Hello,

We make accessories for robot grippers and sell them through automation dealers. Their customers handle slate, tiles, tread plate and sawn timber, where ordinary suction cups leak. We need a small family of sponge vacuum cups, most of them on spring stems.

The family, with payloads at 60 kPa of vacuum on level, dry, airtight work:
- a 150 mm cup on a long spring stem, 29 kg
- an 80 mm cup on a short spring stem, 6.5 kg
- a 150 mm cup for direct mounting, 29 kg
- a loose spare ring for the 80 mm cup, for very rough, light work, 3 kg

Each must hold twice its payload in a straight lift, and must not slide at 0.25 g sideways with a friction of 0.5. The work is uneven by up to 3 mm. Usable spring travel is at least 60 mm on the long stem and 10 mm on the short. From the work to the top of the stem, without hose fitting, we have 230 mm and 130 mm. No cup may weigh more than 0.75 kg with its stem. Both stems must take a pull of 2,400 N, and the long one 145 N sideways at the cup.

Brackets have plain 16.5 mm holes for M16x1.5 and are up to 12 mm thick. Hoses have G1/8 fittings with 8 mm studs. They should join above the bracket, out of reach of sharp edges, though some users want the option at the large cup itself. The direct cup takes the user's G3/8 stud and G1/4 hose fitting.

The air is full of stone dust and sawdust, and sometimes damp. Users must be able to change a cup or a worn sponge on site with hand tools.

We expect 1,500 of each a year. The large cup with its stem should cost us no more than 50 euros to make. We are a small bar-turning shop with no money for moulds or casting patterns, and one fitter does all the assembly.

Regards

# The design

**1. What the loads ask for**

- Lift: 29 kg weighs 284 N, so the large cups must hold 569 N. The 80 cup must hold 128 N, and 59 N with the loose ring.
- Slide: at 0.25 g, 29 kg pushes sideways with 71 N. The lift case is harder, so it sizes the rings.
- Stem: 2,400 N of pull through every joint from disc to bracket, and 145 N sideways with the long stem fully out. I size the lower stop for 2,400 N too.

**2. How wide the sponge may be**

Only the area inside the ring surely sees full vacuum, so I count the bore alone. At 60 kPa, 569 N needs a bore of 110 mm.

- Large rings: 146 outside, 116 bore. 10,570 mm² × 0.06 MPa = 634 N. A band of 20 mm instead of 15 would seal over a longer path, but its 106 bore holds only 529 N.
- 80 cup: 76 outside, 56 bore, 148 N.
- Loose ring: 76 outside, 38 bore, 68 N. Its 19 mm band gives a long leak path, and payload pays for it.

The foam is closed-cell EPDM, so air doesn't pass through it. The fitted rings are 18, 15 and 22 thick and the loose one 20. A quarter of the thinnest is 3.75 mm, more than the 3 mm of unevenness. Under full payload, the large ring is still pressed with (634 − 284) / 6,170 mm² = 57 kPa. I estimate that a quarter squeeze takes 35 to 60 kPa. The 80 cup's fitted ring gets only (148 − 64) N / 2,070 mm² = 41 kPa, and 3 mm of its 15 can take 60 × 20 / 25 = 48, so its sheet must be ordered at under 50 kPa, not 60. The loose ring is pressed far less, so I order a softer sheet for it, which takes at most 13 kPa for the same squeeze.

A knife cuts the rings from self-adhesive sheet, with no mould. The user peels off a worn ring and presses on a new one. A seat 1.5 deep in the disc centres it.

**3. A disc that stays under the mass limit**

The large disc is aluminium 6061-T6, about 0.43 kg. The same disc in steel would weigh 1.25 kg and break the limit alone. With no patterns or moulds, all three discs are turned from bar and anodised.

The stem needs thread length only at the centre, so the large disc is 13 high there and 9 at the rim. Keeping 13 right out to the rim would add about 110 g and use up the mass reserve.

**4. Bringing the air through the stem**

A hose at the cup would hang among the sharp edges. So the rod is hollow and the hose screws into a cap on top, above the bracket. The cap rises with the rod by up to 75 mm, so the hose needs a slack loop and the space above must stay free. The sliding fit needs no air seal. The large disc also has a G1/8 side port, shut by a taper plug. A user who wants the hose there moves the plug's job to the cap.

The rods are C45 precision tube, 12 outside with a 4 mm bore. The bore comes with the tube, so nobody drills a hole 164 mm long. The shank is ground to 9.94 and hard chromed to about 9.96.

- Side load: 145 N × 148 mm from work to sleeve = 21.5 N m. On 94 mm³ that is 229 MPa, and the tube yields above 500.
- Pull: the cap's threaded end leaves a rod wall of 0.97 mm, or 27.3 mm², at 88 MPa.

**5. One sleeve as bearing, stop and spring seat**

A steel sleeve with pressed bushes is the usual choice. With a 12 mm bush inside M16, the cap's flats would overlap the steel end face by only 0.5 mm. It also adds two parts and a pressing step against the cost target. I make the whole sleeve of brass, and the rod runs directly in it on two reamed lands with a grease pocket between them. Both stems use the same sleeve.

Its thread is 37 long. Two 8 mm nuts and a 12 mm bracket take 28, which leaves room for 6 mm of spanner flats.

**6. Stops that spare the spring**

When the arm lifts, the sleeve meets the cap and the load bypasses the spring. The contact is about 55 mm², 44 MPa at 2,400 N. The tightest section is the relief in the M8 studs: π/4 × (6.6² − 4²) = 21.6 mm², 111 MPa. With the 2.5 kN of tightening on top it is at most 227, and the cap's cold-drawn steel yields above 375.

At the other end, a spigot on the sleeve lands on the rod's thicker foot, on a ring of 19 mm² at about 130 MPa; half-hard C360 yields above 170. The spigot is bored 0.2 larger than the bearing, so a blow doesn't close it on the rod. The long spring is then 39 long and its coils are still open.

Travel is 75 and 16 mm. The robot leaves the last 5 unused.

**7. Springs**

Both are stainless wire of 1 mm, 14 outside. The long one has 23 working coils: 70,000 / (8 × 13³ × 23) = 0.17 N/mm. Fitted 41 mm short of its free length, it pushes with 7 N. That exceeds the weight of the 0.58 kg moving part (5.7 N), so the stem can extend even with the cup pointing upwards, but little is left for friction and the hose's drag. At full stroke it gives 20 N. After 70 mm of travel the wire bears about 710 MPa, against a strength of 2,050. The short spring gives 8 to 16 N.

**8. A cup that comes off with a spanner**

The rod could screw straight into the disc, but it is round at that end and gives a spanner no grip. A steel adapter does. It has a hexagon, a pipe-thread stud into the disc (G3/8 or G1/4), a thread for the rod, and a neck for an O-ring squeezed by 23%.

I leave out a ball joint. On the short stem it would have to fit in the 7.5 mm left under the height limit with the loose ring on, and it would wear in dust. The sponge takes up small tilt.

The cap is 13 across flats with its corners turned to 14.2, so the nuts, with a core of 14.38, pass over it.

**Making**

- Discs: turned, drilled, tapped, anodised.
- Adapters and caps: free-cutting steel hexagon bar, turned and plated, so the flats need no milling.
- Rods: turned, threaded, ground, chromed.
- Sleeve: brass bar, turned and reamed, flats milled, plated outside only.
- Springs: coiled, then preset.
- Bought: lock nuts, O-rings, R1/8 plug.

**Assembly**

1. Roll the O-ring onto the adapter's neck. Screw in the rod with high-strength sealant, 12 N m on M10 and 4 N m on M8.
2. Slide on the spring, then the greased sleeve, spigot down.
3. Press the spring down and screw in the cap with high-strength sealant, 4 N m.
4. Run the nuts on over the cap.
5. Stick the sponge into the disc's seat and plug the large disc's side port.
6. Screw the stem into the disc with medium-strength sealant.

On site, the bracket also passes over the cap, before the hose fitting goes in.

**Check against the brief**

- Twice the payload: met by calculation. Factors are 2.2 for the 150 cups and 2.3 for the 80 with either ring.
- No slide at 0.25 g: met by calculation. The large cups have 0.5 × (634 − 284) = 175 N of grip against 71 N.
- 3 mm of unevenness: to be tested for all the rings, once the 80 cup's foam is limited as above. The springs press with 20 N at most, so the first seal depends on the ejector's flow. Vacuum presses the loose ring with only 20 kPa, and with 3 kg hanging on it (68 − 29) N / 3,400 mm² = 11 kPa. By my estimate, 3 mm of its 20 would take at least 35 × 15 / 25 = 21 kPa in the fitted rings' foam. In its softer foam, 4 mm takes at most 13 × 20 / 25 = 10.4 kPa, so it still presses on the bottom of a 3 mm hollow; it may wear sooner.
- Usable travel: met, 70 and 11 mm against 60 and 10.
- Height: met, 206 and 117.5 mm, or 122.5 with the loose ring, against 230 and 130.
- Mass: met by calculation. The large unit is about 0.66 kg, the small 0.22 and the direct 0.49, against 0.75.
- 2,400 N and 145 N: met by calculation.
- Bracket, hose and direct-mount threads: met. The cap's top leaves a fitting's washer a face only 1.2 mm wide, so that seal is to be tested.
- Dust and damp: to be tested. The turned steel is plated outside and the aluminium anodised, but the sleeve has no wiper; if it wears or jams, it needs one.
- Change on site: met for sponges, to be tested for cups. The disc has no flats, so a strap wrench must hold its rim while a spanner breaks the sealant. If the strap slips, the rim needs flats.
- 50 euros: not costed. Bar stock, ready-bored tube, the bushless sleeve and its use on both stems serve it. The large unit's parts, plating and labour have to be priced before release.
- One fitter for 1,500 of each a year: not shown; the assembly steps have to be timed.

**Trade-offs I accept**

- Dusty, oily or porous work takes half the payload.
- Loads must be picked near their centre. The large sponge's far edge loses its pressure at about (634 − 284) N × (146² + 116²) / (8 × 146) mm = 10.4 N m, which is 29 kg held 37 mm off centre. The same sum gives 19 mm for the 80 cup, and 16 with the loose ring. With 12 N m of tightening (about 6 kN), I estimate that the long rod's lower shoulder opens at about 15 N m. Work picked farther out can peel off and fall, so the conditions of use, on a printed sheet in each cup's box, demand a fence round the arm and a vacuum switch in the user's hose, which stops the arm just off the stack if the vacuum sags. That hazard stays open until the company confirms that its customers can meet these conditions.
- The cap is locked for good, so a worn spring or sleeve means a new stem.
- The rod turns freely, so one cup alone doesn't hold the work's direction.

design.py (build123d, millimetres) builds the pieces and their assembly, and ends with product, the parts list, where each made piece names the folder of its shop programs. Its other words: bodies: what moves as one, the first standing still; joins: how the copies of a body hold; joints: a tree, each at 0 in the pose drawn; stops: copies that meet at the end of a range; springs: their two ends; order: each copy with the way it comes from, and how far; show: about six seconds of the product at work; beside: lies by the product; flexes: a piece that bends as the hinge; yearly: how many are made in a year; spec: the ratings, loads, sizes and flows of such a product; tools: tool points with their payload.

FILE: design.py
"""Heavy-duty sponge vacuum cups: a 150 cup on a long spring stem, an 80 cup on a short one, a 150 cup for direct mounting and a spare ring."""
import math
from types import SimpleNamespace as Sizes

from build123d import *


ALUMINIUM = "aluminium 6061-T6"
STEEL = "free-cutting steel 11SMnPb30"
BRASS = "brass C360"
TUBE_STEEL = "steel C45"  # C45E+C, cold drawn, which yields above 500 MPa; 145 N sideways on the large cup bends the long rod to 230
SPRING_STAINLESS = "stainless steel 304"  # spring-hard 1.4310 HS wire of 2050 MPa
FOAM = "foam"  # closed-cell EPDM, which takes 35 to 60 kPa for a quarter squeeze
SOFT_FOAM = "foam"  # closed-cell EPDM of at most 13 kPa for a quarter squeeze, as only 11 press the loose ring under its payload

# Threads: major diameter, pitch and core
G1_8 = Sizes(name="G1/8", d=9.728, pitch=0.907, drill=8.8)  # ISO 228
G1_4 = Sizes(name="G1/4", d=13.157, pitch=1.337, drill=11.8)  # ISO 228
G3_8 = Sizes(name="G3/8", d=16.662, pitch=1.337, drill=15.25)  # ISO 228
M8_FINE = Sizes(name="M8x1", d=8, pitch=1, drill=7)  # ISO 261
M10_FINE = Sizes(name="M10x1", d=10, pitch=1, drill=9)  # ISO 261
SLEEVE_THREAD = Sizes(name="M16x1.5", d=16, pitch=1.5)  # ISO 261 fine, for a bracket with a hole of 16.5
TAP_LEAD = 2.5  # pitches that a tap runs past the full thread
CHIP_ROOM = 1.5  # pitches drilled past the tap in a blind hole
MOUTH = 0.4  # chamfer at a tapped or sealing mouth
STEM_MOUTH = 0.1  # countersink of the stem's own threads, which leaves a face for the shoulder
EDGE = 0.3  # broken edge
HEX_CHAMFER = 30  # degrees
DRILL_POINT = 118  # degrees

# Seals under the adapters: the bore of an ISO 3601 O-ring, the neck that it lies in, and the disc's counterbore, which squeezes it by 23%
LARGE_SEAL = Sizes(ring=14.5, neck=14.7, bore=17)
SMALL_SEAL = Sizes(ring=11, neck=11.2, bore=13.5)
O_RING_CORD = 1.5
NECK_WIDTH = 2.5
SEAL_DEPTH = NECK_WIDTH

# Discs: a chamfered rim, a raised flat, and underneath a shallow seat that centres the sponge
LIP = 2
SEAT_DEPTH = 1.5
PORT_RADIUS = 38
BLEND = 2  # radius at the edges of the raised flat and of the rim's top
LARGE_DISC = Sizes(d=150, rim=9, rim_chamfer=3, height=13, boss_foot=102, boss_top=94, centre=G3_8, port=G1_8, seal=LARGE_SEAL)
SMALL_DISC = Sizes(d=80, rim=7, rim_chamfer=1.5, height=10.5, boss_foot=54, boss_top=47, centre=G1_4, port=None, seal=SMALL_SEAL)
DIRECT_DISC = Sizes(d=150, rim=10, rim_chamfer=2, height=13, boss_foot=110, boss_top=103, centre=G3_8, port=G1_4, seal=None)

# Sponge rings; what they hold is counted over the bore alone, at 60 kPa of vacuum
LARGE_BORE = 116  # 106 cm2, which holds 634 N
SMALL_BORE = 56  # 25 cm2, which holds 148 N
LARGE_SPONGE = Sizes(d=LARGE_DISC.d - 2 * LIP, bore=LARGE_BORE, thickness=18)
SMALL_SPONGE = Sizes(d=SMALL_DISC.d - 2 * LIP, bore=SMALL_BORE, thickness=15)
DIRECT_SPONGE = Sizes(d=DIRECT_DISC.d - 2 * LIP, bore=LARGE_BORE, thickness=22)
# The loose ring is the 80 cup's option for very rough, light work: thicker, wider and softer, it holds 68 N, and has its own rating of 3 kg.
SPARE_SPONGE = Sizes(d=SMALL_SPONGE.d, bore=38, thickness=20)

# Adapters: a pipe-thread stud through the whole disc, tapped right through for the rod.
# The stud is short, 6 and 4 turns; it strips at 24 kN or more, ten times the stem's rated pull.
LARGE_ADAPTER = Sizes(flats=19, height=4.5, stud=LARGE_DISC.height - SEAT_DEPTH, outer=LARGE_DISC.centre, inner=M10_FINE, neck=LARGE_SEAL.neck)
SMALL_ADAPTER = Sizes(flats=17, height=4.5, stud=SMALL_DISC.height - SEAT_DEPTH, outer=SMALL_DISC.centre, inner=M8_FINE, neck=SMALL_SEAL.neck)
STUD_CHAMFER = 1

# Studs of rods and caps, with a rounded relief after DIN 76-B.
# The long rod's neck, 8.6 round the bore, has 60 mm3 in bending; at 6 kN of preload its shoulder stays shut under 29 kg held 50 off centre.
STUD_EXTRA = 3  # a stud is this much longer than thick, and so engages one diameter
TIP_CHAMFER = 0.7
RELIEF_DEPTH = 0.7
RELIEF_WIDTH = 2.5
RELIEF_RADIUS = 0.8
RELIEF_ANGLE = 30  # degrees
RELIEF_RAMP = RELIEF_DEPTH / math.tan(math.radians(RELIEF_ANGLE))

# Sleeve, the same on both stems: brass, and so itself the rod's bearing, the cap's thrust face, the spring's seat and the stop
SLEEVE_LENGTH = 37
SLEEVE_CHAMFER = 1
SLEEVE_BORE = 10  # reamed H7
SLEEVE_FLATS = 14
FLAT_LENGTH = 6
LAND = 12  # the bearing at either end
POCKET_D = 10.6  # holds grease between the two bearings
POCKET_RAMP = 1
GUIDE_D = 11.6  # of the sleeve's spigot and the rod's foot, which centre the spring's two ends and meet at the end of the stroke
SPIGOT_LENGTH = 2
SPIGOT_BORE = 10.2  # clear of the rod, so that a blow on the stop doesn't close the bearing

# Rods: hollow, as the vacuum passes through them; from seamless precision tube 12 x 4, EN 10305-1
TUBE_D = 12
ROD_BORE = 4
ROD_PLAY = 0.06  # running fit in the sleeve, of which the chrome takes 0.02
ROD_D = SLEEVE_BORE - ROD_PLAY
FOOT_EDGE = 0.1
UNDERCUT = Sizes(d=9.5, width=2, ramp=0.8, radius=0.4)  # run-out of the ground shank, after DIN 509-E

# Caps: the stem's stop, which carries the load; screwed into the rod, with a G1/8 port for the hose fitting
CAP_FLATS = 13
CAP_CORNERS = 14.2  # turned, so that the nuts, whose core is 14.38, pass over the cap
CAP_THREAD = M8_FINE
CAP_PORT_DEPTH = 8.5  # full thread, for the stud of 8 of ISO 1179
LONG_CAP = Sizes(flats=CAP_FLATS, height=21)
SHORT_CAP = Sizes(flats=CAP_FLATS, height=18)

# Lock nuts, with a narrow land on each corner: jammed on each other, or on the robot's bracket between them
THICK_NUT = Sizes(flats=24, corners=27.3, height=8)  # ISO 4035
THIN_NUT = Sizes(flats=22, corners=25, height=6)

# Plug of the side port: DIN 906 R1/8
PLUG_LENGTH = 8
PLUG_SOCKET = 5
PLUG_SOCKET_DEPTH = 4

# Springs, preset after coiling: 7 to 20 N on the long stem, 8 to 16 N on the short.
# The robot's path leaves 5 of the stroke unused; there the long one bears 710 MPa, under 35% of its wire's strength.
SPRING_D = 14
SPRING_WIRE = 1
RESERVE = 5
LONG_SPRING = Sizes(fitted=114, coils=23, free=155)  # free length
SHORT_SPRING = Sizes(fitted=34, coils=9, free=53)  # free length

# The four items: where each stands, its pieces, the height of the lower nut on the sleeve, and how each piece is turned
LARGE = Sizes(at=(0, 0), disc=LARGE_DISC, sponge=LARGE_SPONGE, adapter=LARGE_ADAPTER, spring=LONG_SPRING, cap=LONG_CAP, nut=THICK_NUT,
              nut_lift=7, disc_turn=168, adapter_turn=8, sleeve_turn=-10, nut_turns=(-3, 20), cap_turn=25,
              stroke=75)
SMALL = Sizes(at=(-118, -36), disc=SMALL_DISC, sponge=SMALL_SPONGE, adapter=SMALL_ADAPTER, spring=SHORT_SPRING, cap=SHORT_CAP, nut=THIN_NUT,
              nut_lift=24, disc_turn=0, adapter_turn=-5, sleeve_turn=45, nut_turns=(47, 25), cap_turn=30,
              stroke=16)
DIRECT = Sizes(at=(-21, 425), disc=DIRECT_DISC, sponge=DIRECT_SPONGE, disc_turn=180)
SPARE = Sizes(at=(-201, 19))


def disc_level(cup):
    return cup.sponge.thickness - SEAT_DEPTH


def adapter_level(cup):
    return disc_level(cup) + cup.disc.height


def rod_level(cup):
    return adapter_level(cup) + cup.adapter.height


def sleeve_level(cup):
    return rod_level(cup) + cup.spring.fitted


def cap_level(cup):
    return sleeve_level(cup) + SLEEVE_LENGTH


def rod_length(cup):
    """From the shoulder on the adapter to the end under the cap."""
    return cup.spring.fitted + SLEEVE_LENGTH


def foot_length(cup):
    """The thick part of the rod, on which the sleeve's spigot lands."""
    return cup.spring.fitted - SPIGOT_LENGTH - cup.stroke


def stud_length(thread):
    return thread.d + STUD_EXTRA


def tap_depth(thread, full):
    """Of the tap's tip, for that depth of full thread."""
    return round(full + TAP_LEAD * thread.pitch, 1)


def drill_depth(thread, full):
    return math.ceil(tap_depth(thread, full) + CHIP_ROOM * thread.pitch)


def drill_point(d):
    return d / 2 / math.tan(math.radians(DRILL_POINT / 2))


def across_corners(flats):
    return flats / math.cos(math.radians(30))


def from_above(z, x=0):
    return Location((x, 0, z))


def from_below(z):
    return Location((0, 0, z), (180, 0, 0))


def half_section(*corners):
    """A closed outline of (radius, z) corners, to be revolved about z; a third number rounds that corner."""
    with BuildSketch(Plane.XZ, mode=Mode.PRIVATE) as section:
        with BuildLine():
            Polyline(*[corner[:2] for corner in corners], close=True)
        make_face()
        for radius, z, blend in (corner for corner in corners if len(corner) == 3):
            fillet(section.vertices().sort_by_distance((radius, z, 0))[0], blend)
    return section.sketch


def other_end(corners, length):
    return [(radius, length - z) for radius, z in reversed(corners)]


def stud_outline(thread):
    """A hollow stud that hangs under z = 0: bore, tip, thread and relief."""
    r, bore, length = thread.d / 2, ROD_BORE / 2, stud_length(thread)
    return [(bore, MOUTH - length), (bore + MOUTH, -length), (r - TIP_CHAMFER, -length), (r, TIP_CHAMFER - length), (r, -RELIEF_WIDTH),
            (r - RELIEF_DEPTH, RELIEF_RAMP - RELIEF_WIDTH, RELIEF_RADIUS), (r - RELIEF_DEPTH, 0, RELIEF_RADIUS)]


def blind_thread(thread, top, full, mouth):
    """The half section of a hole that is drilled, countersunk and tapped down from z = top."""
    r, core = thread.d / 2, thread.drill / 2
    tapped, drilled = top - tap_depth(thread, full), top - drill_depth(thread, full)
    return half_section((0, top), (r + mouth, top), (r, top - mouth), (r, tapped), (core, tapped), (core, drilled), (0, drilled - drill_point(thread.drill)))


def hexagon(size, corners, both_ends=False):
    """A length of hexagon bar on z = 0, that wide across its corners, which are chamfered on top or at both ends."""
    land, corner = size.flats / 2, corners / 2
    drop = (corner - land) * math.tan(math.radians(HEX_CHAMFER))
    chamfered = [(0, 0), (land, 0), (corner, drop)]
    foot = chamfered if both_ends else [(0, 0), (corner, 0)]
    with BuildPart(mode=Mode.PRIVATE) as bar:
        with BuildSketch():
            RegularPolygon(land, 6, major_radius=False)
        extrude(amount=size.height)
        revolve(half_section(*foot, *other_end(chamfered, size.height)), Axis.Z, mode=Mode.INTERSECT)
    return bar.part


def disc(size):
    r = size.d / 2
    with BuildPart() as part:
        # plate, rim and raised flat
        revolve(half_section((0, 0), (r - EDGE, 0), (r, EDGE), (r, size.rim - size.rim_chamfer), (r - size.rim_chamfer, size.rim, BLEND),
                             (size.boss_foot / 2, size.rim, BLEND), (size.boss_top / 2, size.height, BLEND), (0, size.height)), Axis.Z)
        # seat of the sponge, with a lead-in
        revolve(half_section((0, 0), (r - LIP + EDGE, 0), (r - LIP, EDGE), (r - LIP, SEAT_DEPTH), (0, SEAT_DEPTH)), Axis.Z, mode=Mode.SUBTRACT)
        # centre thread, and the bore for the adapter's O-ring
        with Locations(from_below(SEAT_DEPTH)):
            CounterSinkHole(size.centre.d / 2, size.centre.d / 2 + MOUTH, counter_sink_angle=90)
        entry = (size.seal.bore if size.seal else size.centre.d) / 2
        with Locations(from_above(size.height)):
            CounterSinkHole(entry, entry + MOUTH, SEAL_DEPTH, 90)
        # side port
        if size.port:
            with Locations(from_above(size.height, PORT_RADIUS)):
                CounterSinkHole(size.port.d / 2, size.port.d / 2 + MOUTH, counter_sink_angle=90)
    return part.part


def sponge(size):
    with BuildPart() as part:
        with BuildSketch():
            Circle(size.d / 2)
            Circle(size.bore / 2, mode=Mode.SUBTRACT)
        extrude(amount=size.thickness)
    return part.part


def adapter(size):
    r, neck = size.outer.d / 2, size.neck / 2
    with BuildPart() as part:
        add(hexagon(size, across_corners(size.flats)))
        # neck and stud
        revolve(half_section((0, 0), (neck, 0), (neck, -NECK_WIDTH), (r, -NECK_WIDTH), (r, STUD_CHAMFER - size.stud),
                             (r - STUD_CHAMFER, -size.stud), (0, -size.stud)), Axis.Z)
        # thread for the rod, right through, which is also the air passage
        with Locations(from_above(size.height), from_below(-size.stud)):
            CounterSinkHole(size.inner.d / 2, size.inner.d / 2 + STEM_MOUTH, counter_sink_angle=90)
    return part.part


def rod(cup):
    length, stop = rod_length(cup), foot_length(cup)
    guide, shank, undercut = GUIDE_D / 2, ROD_D / 2, UNDERCUT.d / 2
    foot = [(guide - FOOT_EDGE, 0), (guide, FOOT_EDGE)]
    run_out = [(undercut, stop, UNDERCUT.radius), (undercut, stop + UNDERCUT.width - UNDERCUT.ramp), (shank, stop + UNDERCUT.width)]
    with BuildPart() as part:
        # stud, foot with the stop shoulder, run-out and shank
        revolve(half_section(*stud_outline(cup.adapter.inner), *foot, *other_end(foot, stop), *run_out,
                             (shank, length - EDGE), (shank - EDGE, length), (ROD_BORE / 2, length)), Axis.Z)
        # thread for the cap
        revolve(blind_thread(CAP_THREAD, length, stud_length(CAP_THREAD), STEM_MOUTH), Axis.Z, mode=Mode.SUBTRACT)
    return part.part


def cap(size):
    with BuildPart() as part:
        add(hexagon(size, CAP_CORNERS))
        # air passage and stud
        Hole(ROD_BORE / 2)
        revolve(half_section(*stud_outline(CAP_THREAD), (ROD_D / 2, 0), (ROD_BORE / 2, RELIEF_WIDTH)), Axis.Z)
        # hose port
        revolve(blind_thread(G1_8, size.height, CAP_PORT_DEPTH, MOUTH), Axis.Z, mode=Mode.SUBTRACT)
    return part.part


def spring(size):
    with BuildPart() as part:
        with BuildSketch():
            Circle(SPRING_D / 2)
            Circle(SPRING_D / 2 - SPRING_WIRE, mode=Mode.SUBTRACT)
        extrude(amount=size.fitted)
    return part.part


def nut(size):
    with BuildPart() as part:
        add(hexagon(size, size.corners, both_ends=True))
        Hole(SLEEVE_THREAD.d / 2)
    return part.part


def o_ring(seal):
    with BuildPart() as part:
        Torus((seal.ring + O_RING_CORD) / 2, O_RING_CORD / 2)
    return part.part


def make_large_disc():
    return disc(LARGE_DISC)


def make_small_disc():
    return disc(SMALL_DISC)


def make_direct_disc():
    return disc(DIRECT_DISC)


def make_large_sponge():
    return sponge(LARGE_SPONGE)


def make_small_sponge():
    return sponge(SMALL_SPONGE)


def make_direct_sponge():
    return sponge(DIRECT_SPONGE)


def make_spare_sponge():
    return sponge(SPARE_SPONGE)


def make_large_adapter():
    return adapter(LARGE_ADAPTER)


def make_small_adapter():
    return adapter(SMALL_ADAPTER)


def make_long_rod():
    return rod(LARGE)


def make_short_rod():
    return rod(SMALL)


def make_long_cap():
    return cap(LONG_CAP)


def make_short_cap():
    return cap(SHORT_CAP)


def make_long_spring():
    return spring(LONG_SPRING)


def make_short_spring():
    return spring(SHORT_SPRING)


def make_sleeve():
    r, bore = SLEEVE_THREAD.d / 2, SLEEVE_BORE / 2
    thread_end = [(r - SLEEVE_CHAMFER, 0), (r, SLEEVE_CHAMFER)]
    pocket_end = [(POCKET_D / 2, LAND + POCKET_RAMP), (bore, LAND)]
    spigot = [(bore, EDGE), (SPIGOT_BORE / 2, 0), (SPIGOT_BORE / 2, -SPIGOT_LENGTH), (GUIDE_D / 2, -SPIGOT_LENGTH), (GUIDE_D / 2, 0)]
    with BuildPart() as part:
        # spigot and spring seat, thread, thrust face, and the two bearings with the grease pocket between them
        revolve(half_section(*spigot, *thread_end, *other_end(thread_end, SLEEVE_LENGTH), (bore + EDGE, SLEEVE_LENGTH), (bore, SLEEVE_LENGTH - EDGE),
                             *other_end(pocket_end, SLEEVE_LENGTH), *pocket_end), Axis.Z)
        # spanner flats
        with BuildSketch():
            Circle(SLEEVE_THREAD.d)
            Rectangle(SLEEVE_FLATS, 2 * SLEEVE_THREAD.d, mode=Mode.SUBTRACT)
        extrude(amount=FLAT_LENGTH, mode=Mode.SUBTRACT)
    return part.part


def make_thick_nut():
    return nut(THICK_NUT)


def make_thin_nut():
    return nut(THIN_NUT)


def make_large_o_ring():
    return o_ring(LARGE_SEAL)


def make_o_ring():
    return o_ring(SMALL_SEAL)


def make_plug():
    with BuildPart() as part:
        # the 1:16 taper thread, plain at its gauge diameter
        Cylinder(G1_8.d / 2, PLUG_LENGTH, align=(Align.CENTER, Align.CENTER, Align.MAX))
        chamfer(part.edges().filter_by(GeomType.CIRCLE), MOUTH)
        with BuildSketch():
            RegularPolygon(PLUG_SOCKET / 2, 6, major_radius=False)
        extrude(amount=-PLUG_SOCKET_DEPTH, mode=Mode.SUBTRACT)
    return part.part


def place(item, z, turn=0):
    return Location((*item.at, z), (0, 0, turn))


def nut_places(cup):
    return [place(cup, sleeve_level(cup) + cup.nut_lift + k * cup.nut.height, turn) for k, turn in enumerate(cup.nut_turns)]


if __name__ == "__main__":
    sleeve, thick_nut, thin_nut = make_sleeve(), make_thick_nut(), make_thin_nut()
    assembly = Compound(children=[
        place(LARGE, 0) * make_large_sponge(),  # Large sponge-1
        place(LARGE, disc_level(LARGE), LARGE.disc_turn) * make_large_disc(),  # Large disc-1
        place(LARGE, adapter_level(LARGE), LARGE.disc_turn) * Pos(PORT_RADIUS, 0, 0) * make_plug(),  # Plug-1
        place(LARGE, adapter_level(LARGE), LARGE.adapter_turn) * make_large_adapter(),  # Large adapter-1
        place(LARGE, rod_level(LARGE)) * make_long_rod(),  # Long rod-1
        place(LARGE, rod_level(LARGE)) * make_long_spring(),  # Long spring-1
        place(LARGE, cap_level(LARGE), LARGE.cap_turn) * make_long_cap(),  # Long cap-1
        *[spot * thick_nut for spot in nut_places(LARGE)],  # Thick nut
        place(SMALL, 0) * make_small_sponge(),  # Small sponge-1
        place(SMALL, disc_level(SMALL), SMALL.disc_turn) * make_small_disc(),  # Small disc-1
        place(SMALL, adapter_level(SMALL), SMALL.adapter_turn) * make_small_adapter(),  # Small adapter-1
        place(SMALL, rod_level(SMALL)) * make_short_rod(),  # Short rod-1
        place(SMALL, rod_level(SMALL)) * make_short_spring(),  # Short spring-1
        place(SMALL, cap_level(SMALL), SMALL.cap_turn) * make_short_cap(),  # Short cap-1
        *[spot * thin_nut for spot in nut_places(SMALL)],  # Thin nut
        *[place(cup, sleeve_level(cup), cup.sleeve_turn) * sleeve for cup in (LARGE, SMALL)],  # Sleeve
        place(LARGE, adapter_level(LARGE) - NECK_WIDTH / 2) * make_large_o_ring(),  # Large O-ring-1
        place(SMALL, adapter_level(SMALL) - NECK_WIDTH / 2) * make_o_ring(),  # O-ring-1
        place(DIRECT, 0) * make_direct_sponge(),  # Direct sponge-1
        place(DIRECT, disc_level(DIRECT), DIRECT.disc_turn) * make_direct_disc(),  # Direct disc-1
        place(SPARE, 0) * make_spare_sponge(),  # Spare sponge-1
    ])


UP, DOWN = [0, 0, 1], [0, 0, -1]
APPROACH = 20  # from where a piece is clear of its seat
VACUUM = 0.6


def point(cup, z):
    return [*cup.at, z]


def thread(size, male, z0, z1, x=0):
    return {"male": male, "d": size.d, "pitch": size.pitch, "from": [x, 0, z0], "to": [x, 0, z1]}


def disc_entry(folder, size):
    threads = [thread(size.centre, False, size.height - (SEAL_DEPTH if size.seal else 0), SEAT_DEPTH)]
    if size.port:
        threads.append(thread(size.port, False, size.height, SEAT_DEPTH, PORT_RADIUS))
    return {"folder": folder, "material": ALUMINIUM, "finish": "#3a3a3c anodised", "threads": threads}


def sponge_entry(folder, material=FOAM):
    return {"folder": folder, "material": material, "finish": "black foam"}


def plated_entry(folder, material, *threads):
    return {"folder": folder, "material": material, "finish": "chrome", "threads": list(threads)}


def stud_thread(size):
    return thread(size, True, -RELIEF_WIDTH, -stud_length(size))


def adapter_entry(folder, size):
    return plated_entry(folder, STEEL, thread(size.outer, True, -NECK_WIDTH, -size.stud), thread(size.inner, False, size.height, -size.stud))


def cap_entry(folder, size):
    return plated_entry(folder, STEEL, stud_thread(CAP_THREAD), thread(G1_8, False, size.height, size.height - CAP_PORT_DEPTH))


def spring_entry(folder):
    return {"folder": folder, "material": SPRING_STAINLESS, "finish": "stainless steel"}


def rod_entry(folder, cup):
    top = rod_length(cup)
    return plated_entry(folder, TUBE_STEEL, stud_thread(cup.adapter.inner), thread(CAP_THREAD, False, top, top - stud_length(CAP_THREAD)))


def o_ring_entry(seal):
    return {"bought": f"ORING {seal.ring}x{O_RING_CORD}", "material": "rubber NBR"}


def put(copy, way=UP, depth=0):
    return {"put": [copy], "from": way, "travel": depth + APPROACH}


product = {
    "name": "Heavy-duty sponge vacuum cups with spring stems",
    "yearly": 1500,
    "pieces": {
        "Large disc": disc_entry("large_disc", LARGE_DISC),
        "Small disc": disc_entry("small_disc", SMALL_DISC),
        "Direct disc": disc_entry("direct_disc", DIRECT_DISC),
        "Large sponge": sponge_entry("large_sponge"),
        "Small sponge": sponge_entry("small_sponge"),
        "Direct sponge": sponge_entry("direct_sponge"),
        "Spare sponge": sponge_entry("spare_sponge", SOFT_FOAM),
        "Large adapter": adapter_entry("large_adapter", LARGE_ADAPTER),
        "Small adapter": adapter_entry("small_adapter", SMALL_ADAPTER),
        "Long rod": rod_entry("long_rod", LARGE),
        "Short rod": rod_entry("short_rod", SMALL),
        "Long cap": cap_entry("long_cap", LONG_CAP),
        "Short cap": cap_entry("short_cap", SHORT_CAP),
        "Sleeve": plated_entry("sleeve", BRASS, thread(SLEEVE_THREAD, True, 0, SLEEVE_LENGTH)),
        "Long spring": spring_entry("long_spring"),
        "Short spring": spring_entry("short_spring"),
        "Thick nut": {"bought": "ISO4035 M16x1.5", "material": "mild steel S235", "finish": "chrome"},
        "Thin nut": {"bought": "hexagon mounting nut M16x1.5, 22 across flats, 6 thick", "material": "mild steel S235", "finish": "chrome", "grams": 10,
                     "threads": [thread(SLEEVE_THREAD, False, 0, THIN_NUT.height)]},
        "Large O-ring": o_ring_entry(LARGE_SEAL),
        "O-ring": o_ring_entry(SMALL_SEAL),
        "Plug": {"bought": "taper screw plug DIN906 R1/8, steel, hexagon socket 5", "material": "mild steel S235", "finish": "chrome", "grams": 3.6,
                 "threads": [{**thread(G1_8, True, 0, -PLUG_LENGTH), "taper": "1:16"}]},
    },
    # The nuts are set by spanner anywhere along the sleeve and lock on the robot's bracket; they move as one with it
    "bodies": {
        "ground": ["Large sponge-1", "Small sponge-1", "Direct sponge-1", "Direct disc-1", "Spare sponge-1"],
        "large cup": ["Large disc-1", "Plug-1", "Large adapter-1", "Large O-ring-1", "Long rod-1", "Long cap-1", "Long spring-1"],
        "long sleeve": ["Sleeve-1", "Thick nut-1", "Thick nut-2"],
        "small cup": ["Small disc-1", "Small adapter-1", "O-ring-1", "Short rod-1", "Short cap-1", "Short spring-1"],
        "short sleeve": ["Sleeve-2", "Thin nut-1", "Thin nut-2"],
    },
    "joins": [
        # the sponges' adhesive film
        ["Large sponge-1", "Large disc-1", "glue"], ["Small sponge-1", "Small disc-1", "glue"], ["Direct sponge-1", "Direct disc-1", "glue"],
        # Threads carry these; "glue" is the anaerobic compound that locks and seals them
        # high strength, at 12 N m on M10 and 4 N m on M8; these stay shut, as the nuts and the bracket pass over the cap
        ["Long rod-1", "Large adapter-1", "glue"], ["Short rod-1", "Small adapter-1", "glue"],
        ["Long rod-1", "Long cap-1", "glue"], ["Short rod-1", "Short cap-1", "glue"],
        # medium strength, which a spanner or key undoes to change a cup or the port
        ["Large adapter-1", "Large disc-1", "glue"], ["Small adapter-1", "Small disc-1", "glue"], ["Plug-1", "Large disc-1", "glue"],
    ],
    # No axis is driven: the arm slides and turns the sleeve on the rod, and the vacuum squeezes the sponge, by half at most.
    "joints": [
        {"name": "large squeeze", "type": "slide", "on": "ground", "moves": "large cup", "at": point(LARGE, LARGE_SPONGE.thickness), "axis": DOWN,
         "range": [0, LARGE_SPONGE.thickness / 2], "flexes": "Large sponge-1"},
        {"name": "long stem", "type": "turn-slide", "on": "large cup", "moves": "long sleeve", "at": point(LARGE, sleeve_level(LARGE)), "axis": DOWN,
         "range": {"slide": [0, LARGE.stroke]}},
        {"name": "small squeeze", "type": "slide", "on": "ground", "moves": "small cup", "at": point(SMALL, SMALL_SPONGE.thickness), "axis": DOWN,
         "range": [0, SMALL_SPONGE.thickness / 2], "flexes": "Small sponge-1"},
        {"name": "short stem", "type": "turn-slide", "on": "small cup", "moves": "short sleeve", "at": point(SMALL, sleeve_level(SMALL)), "axis": DOWN,
         "range": {"slide": [0, SMALL.stroke]}},
    ],
    "stops": [
        {"joint": "long stem.slide", "at": 0, "between": ["Sleeve-1", "Long cap-1"]},
        {"joint": "long stem.slide", "at": LARGE.stroke, "between": ["Sleeve-1", "Long rod-1"]},
        {"joint": "short stem.slide", "at": 0, "between": ["Sleeve-2", "Short cap-1"]},
        {"joint": "short stem.slide", "at": SMALL.stroke, "between": ["Sleeve-2", "Short rod-1"]},
    ],
    "springs": [
        {"copy": "Long spring-1", "from": ["large cup", point(LARGE, rod_level(LARGE))], "to": ["long sleeve", point(LARGE, sleeve_level(LARGE))]},
        {"copy": "Short spring-1", "from": ["small cup", point(SMALL, rod_level(SMALL))], "to": ["short sleeve", point(SMALL, sleeve_level(SMALL))]},
    ],
    "beside": ["Spare sponge-1"],
    "order": [
        {"group": "long stem", "steps": [{"put": ["Large adapter-1"]}, put("Large O-ring-1", DOWN), put("Long rod-1"), put("Long spring-1", depth=rod_length(LARGE)),
                                         put("Sleeve-1", depth=SLEEVE_LENGTH), put("Long cap-1"),
                                         *[put(f"Thick nut-{k}", depth=SLEEVE_LENGTH + LONG_CAP.height) for k in (1, 2)]]},
        {"group": "short stem", "steps": [{"put": ["Small adapter-1"]}, put("O-ring-1", DOWN), put("Short rod-1"), put("Short spring-1", depth=rod_length(SMALL)),
                                          put("Sleeve-2", depth=SLEEVE_LENGTH), put("Short cap-1"),
                                          *[put(f"Thin nut-{k}", depth=SLEEVE_LENGTH + SHORT_CAP.height) for k in (1, 2)]]},
        {"put": ["Large sponge-1", "Small sponge-1", "Direct sponge-1", "Spare sponge-1"]},
        put("Large disc-1"), put("Plug-1"), put("@long stem"),
        put("Small disc-1"), put("@short stem"),
        put("Direct disc-1"),
    ],
    # At 60 kPa, on level, dry, airtight work: a factor of 2.2 in the lift, and 1.5 against sliding at the rated 0.25 g sideways with a friction of 0.5.
    # With the loose ring on it, the 80 cup is rated 3 kg by the same rule. The direct cup's two holes take the user's stud and hose fitting.
    # The conditions of use demand a fence round the arm and a vacuum switch in the user's hose.
    "tools": [{"on": "Large disc-1", "at": point(LARGE, 0), "payload_kg": 29}, {"on": "Small disc-1", "at": point(SMALL, 0), "payload_kg": 6.5},
              {"on": "Direct disc-1", "at": point(DIRECT, 0), "payload_kg": 29}],
    # There are no electrics. The only supply is vacuum from an outside ejector, by the user's hose: cap, rod, adapter, room inside the sponge.
    "spec": {
        "grams": 1500,
        "mates": [["Sleeve-1", SLEEVE_THREAD.name], ["Sleeve-2", SLEEVE_THREAD.name], ["Long cap-1", G1_8.name], ["Short cap-1", G1_8.name],
                  ["Direct disc-1", G3_8.name], ["Direct disc-1", G1_4.name]],
        # proof loads of the stem: its rated pull, and twice the payload's rated swing sideways
        "loads": [{"on": "Thick nut-2", "newtons": 2400, "way": UP}, {"on": "Large disc-1", "newtons": 145, "way": [1, 0, 0]}],
        "flows": [{"of": "air", "bar": VACUUM, "in": point(cup, cup.sponge.thickness + MOUTH), "out": point(cup, cap_level(cup) + cup.cap.height - MOUTH),
                   "bore": ROD_BORE} for cup in (LARGE, SMALL)],
    },
    # The arm presses the cups on the work, the vacuum draws them down, the arm rises to the caps and turns, and venting lets go.
    "show": [
        {"move": {"long stem.slide": LARGE.stroke - RESERVE, "short stem.slide": SMALL.stroke - RESERVE}, "seconds": 1.5},
        {"move": {"large squeeze": LARGE_SPONGE.thickness / 3, "small squeeze": SMALL_SPONGE.thickness / 3}, "seconds": 1},
        {"move": {"long stem.slide": 0, "short stem.slide": 0}, "seconds": 1.5},
        {"move": {"long stem.turn": 180, "short stem.turn": 180}, "seconds": 1.2},
        {"move": {"large squeeze": 0, "small squeeze": 0}, "seconds": 0.8},
    ],
}
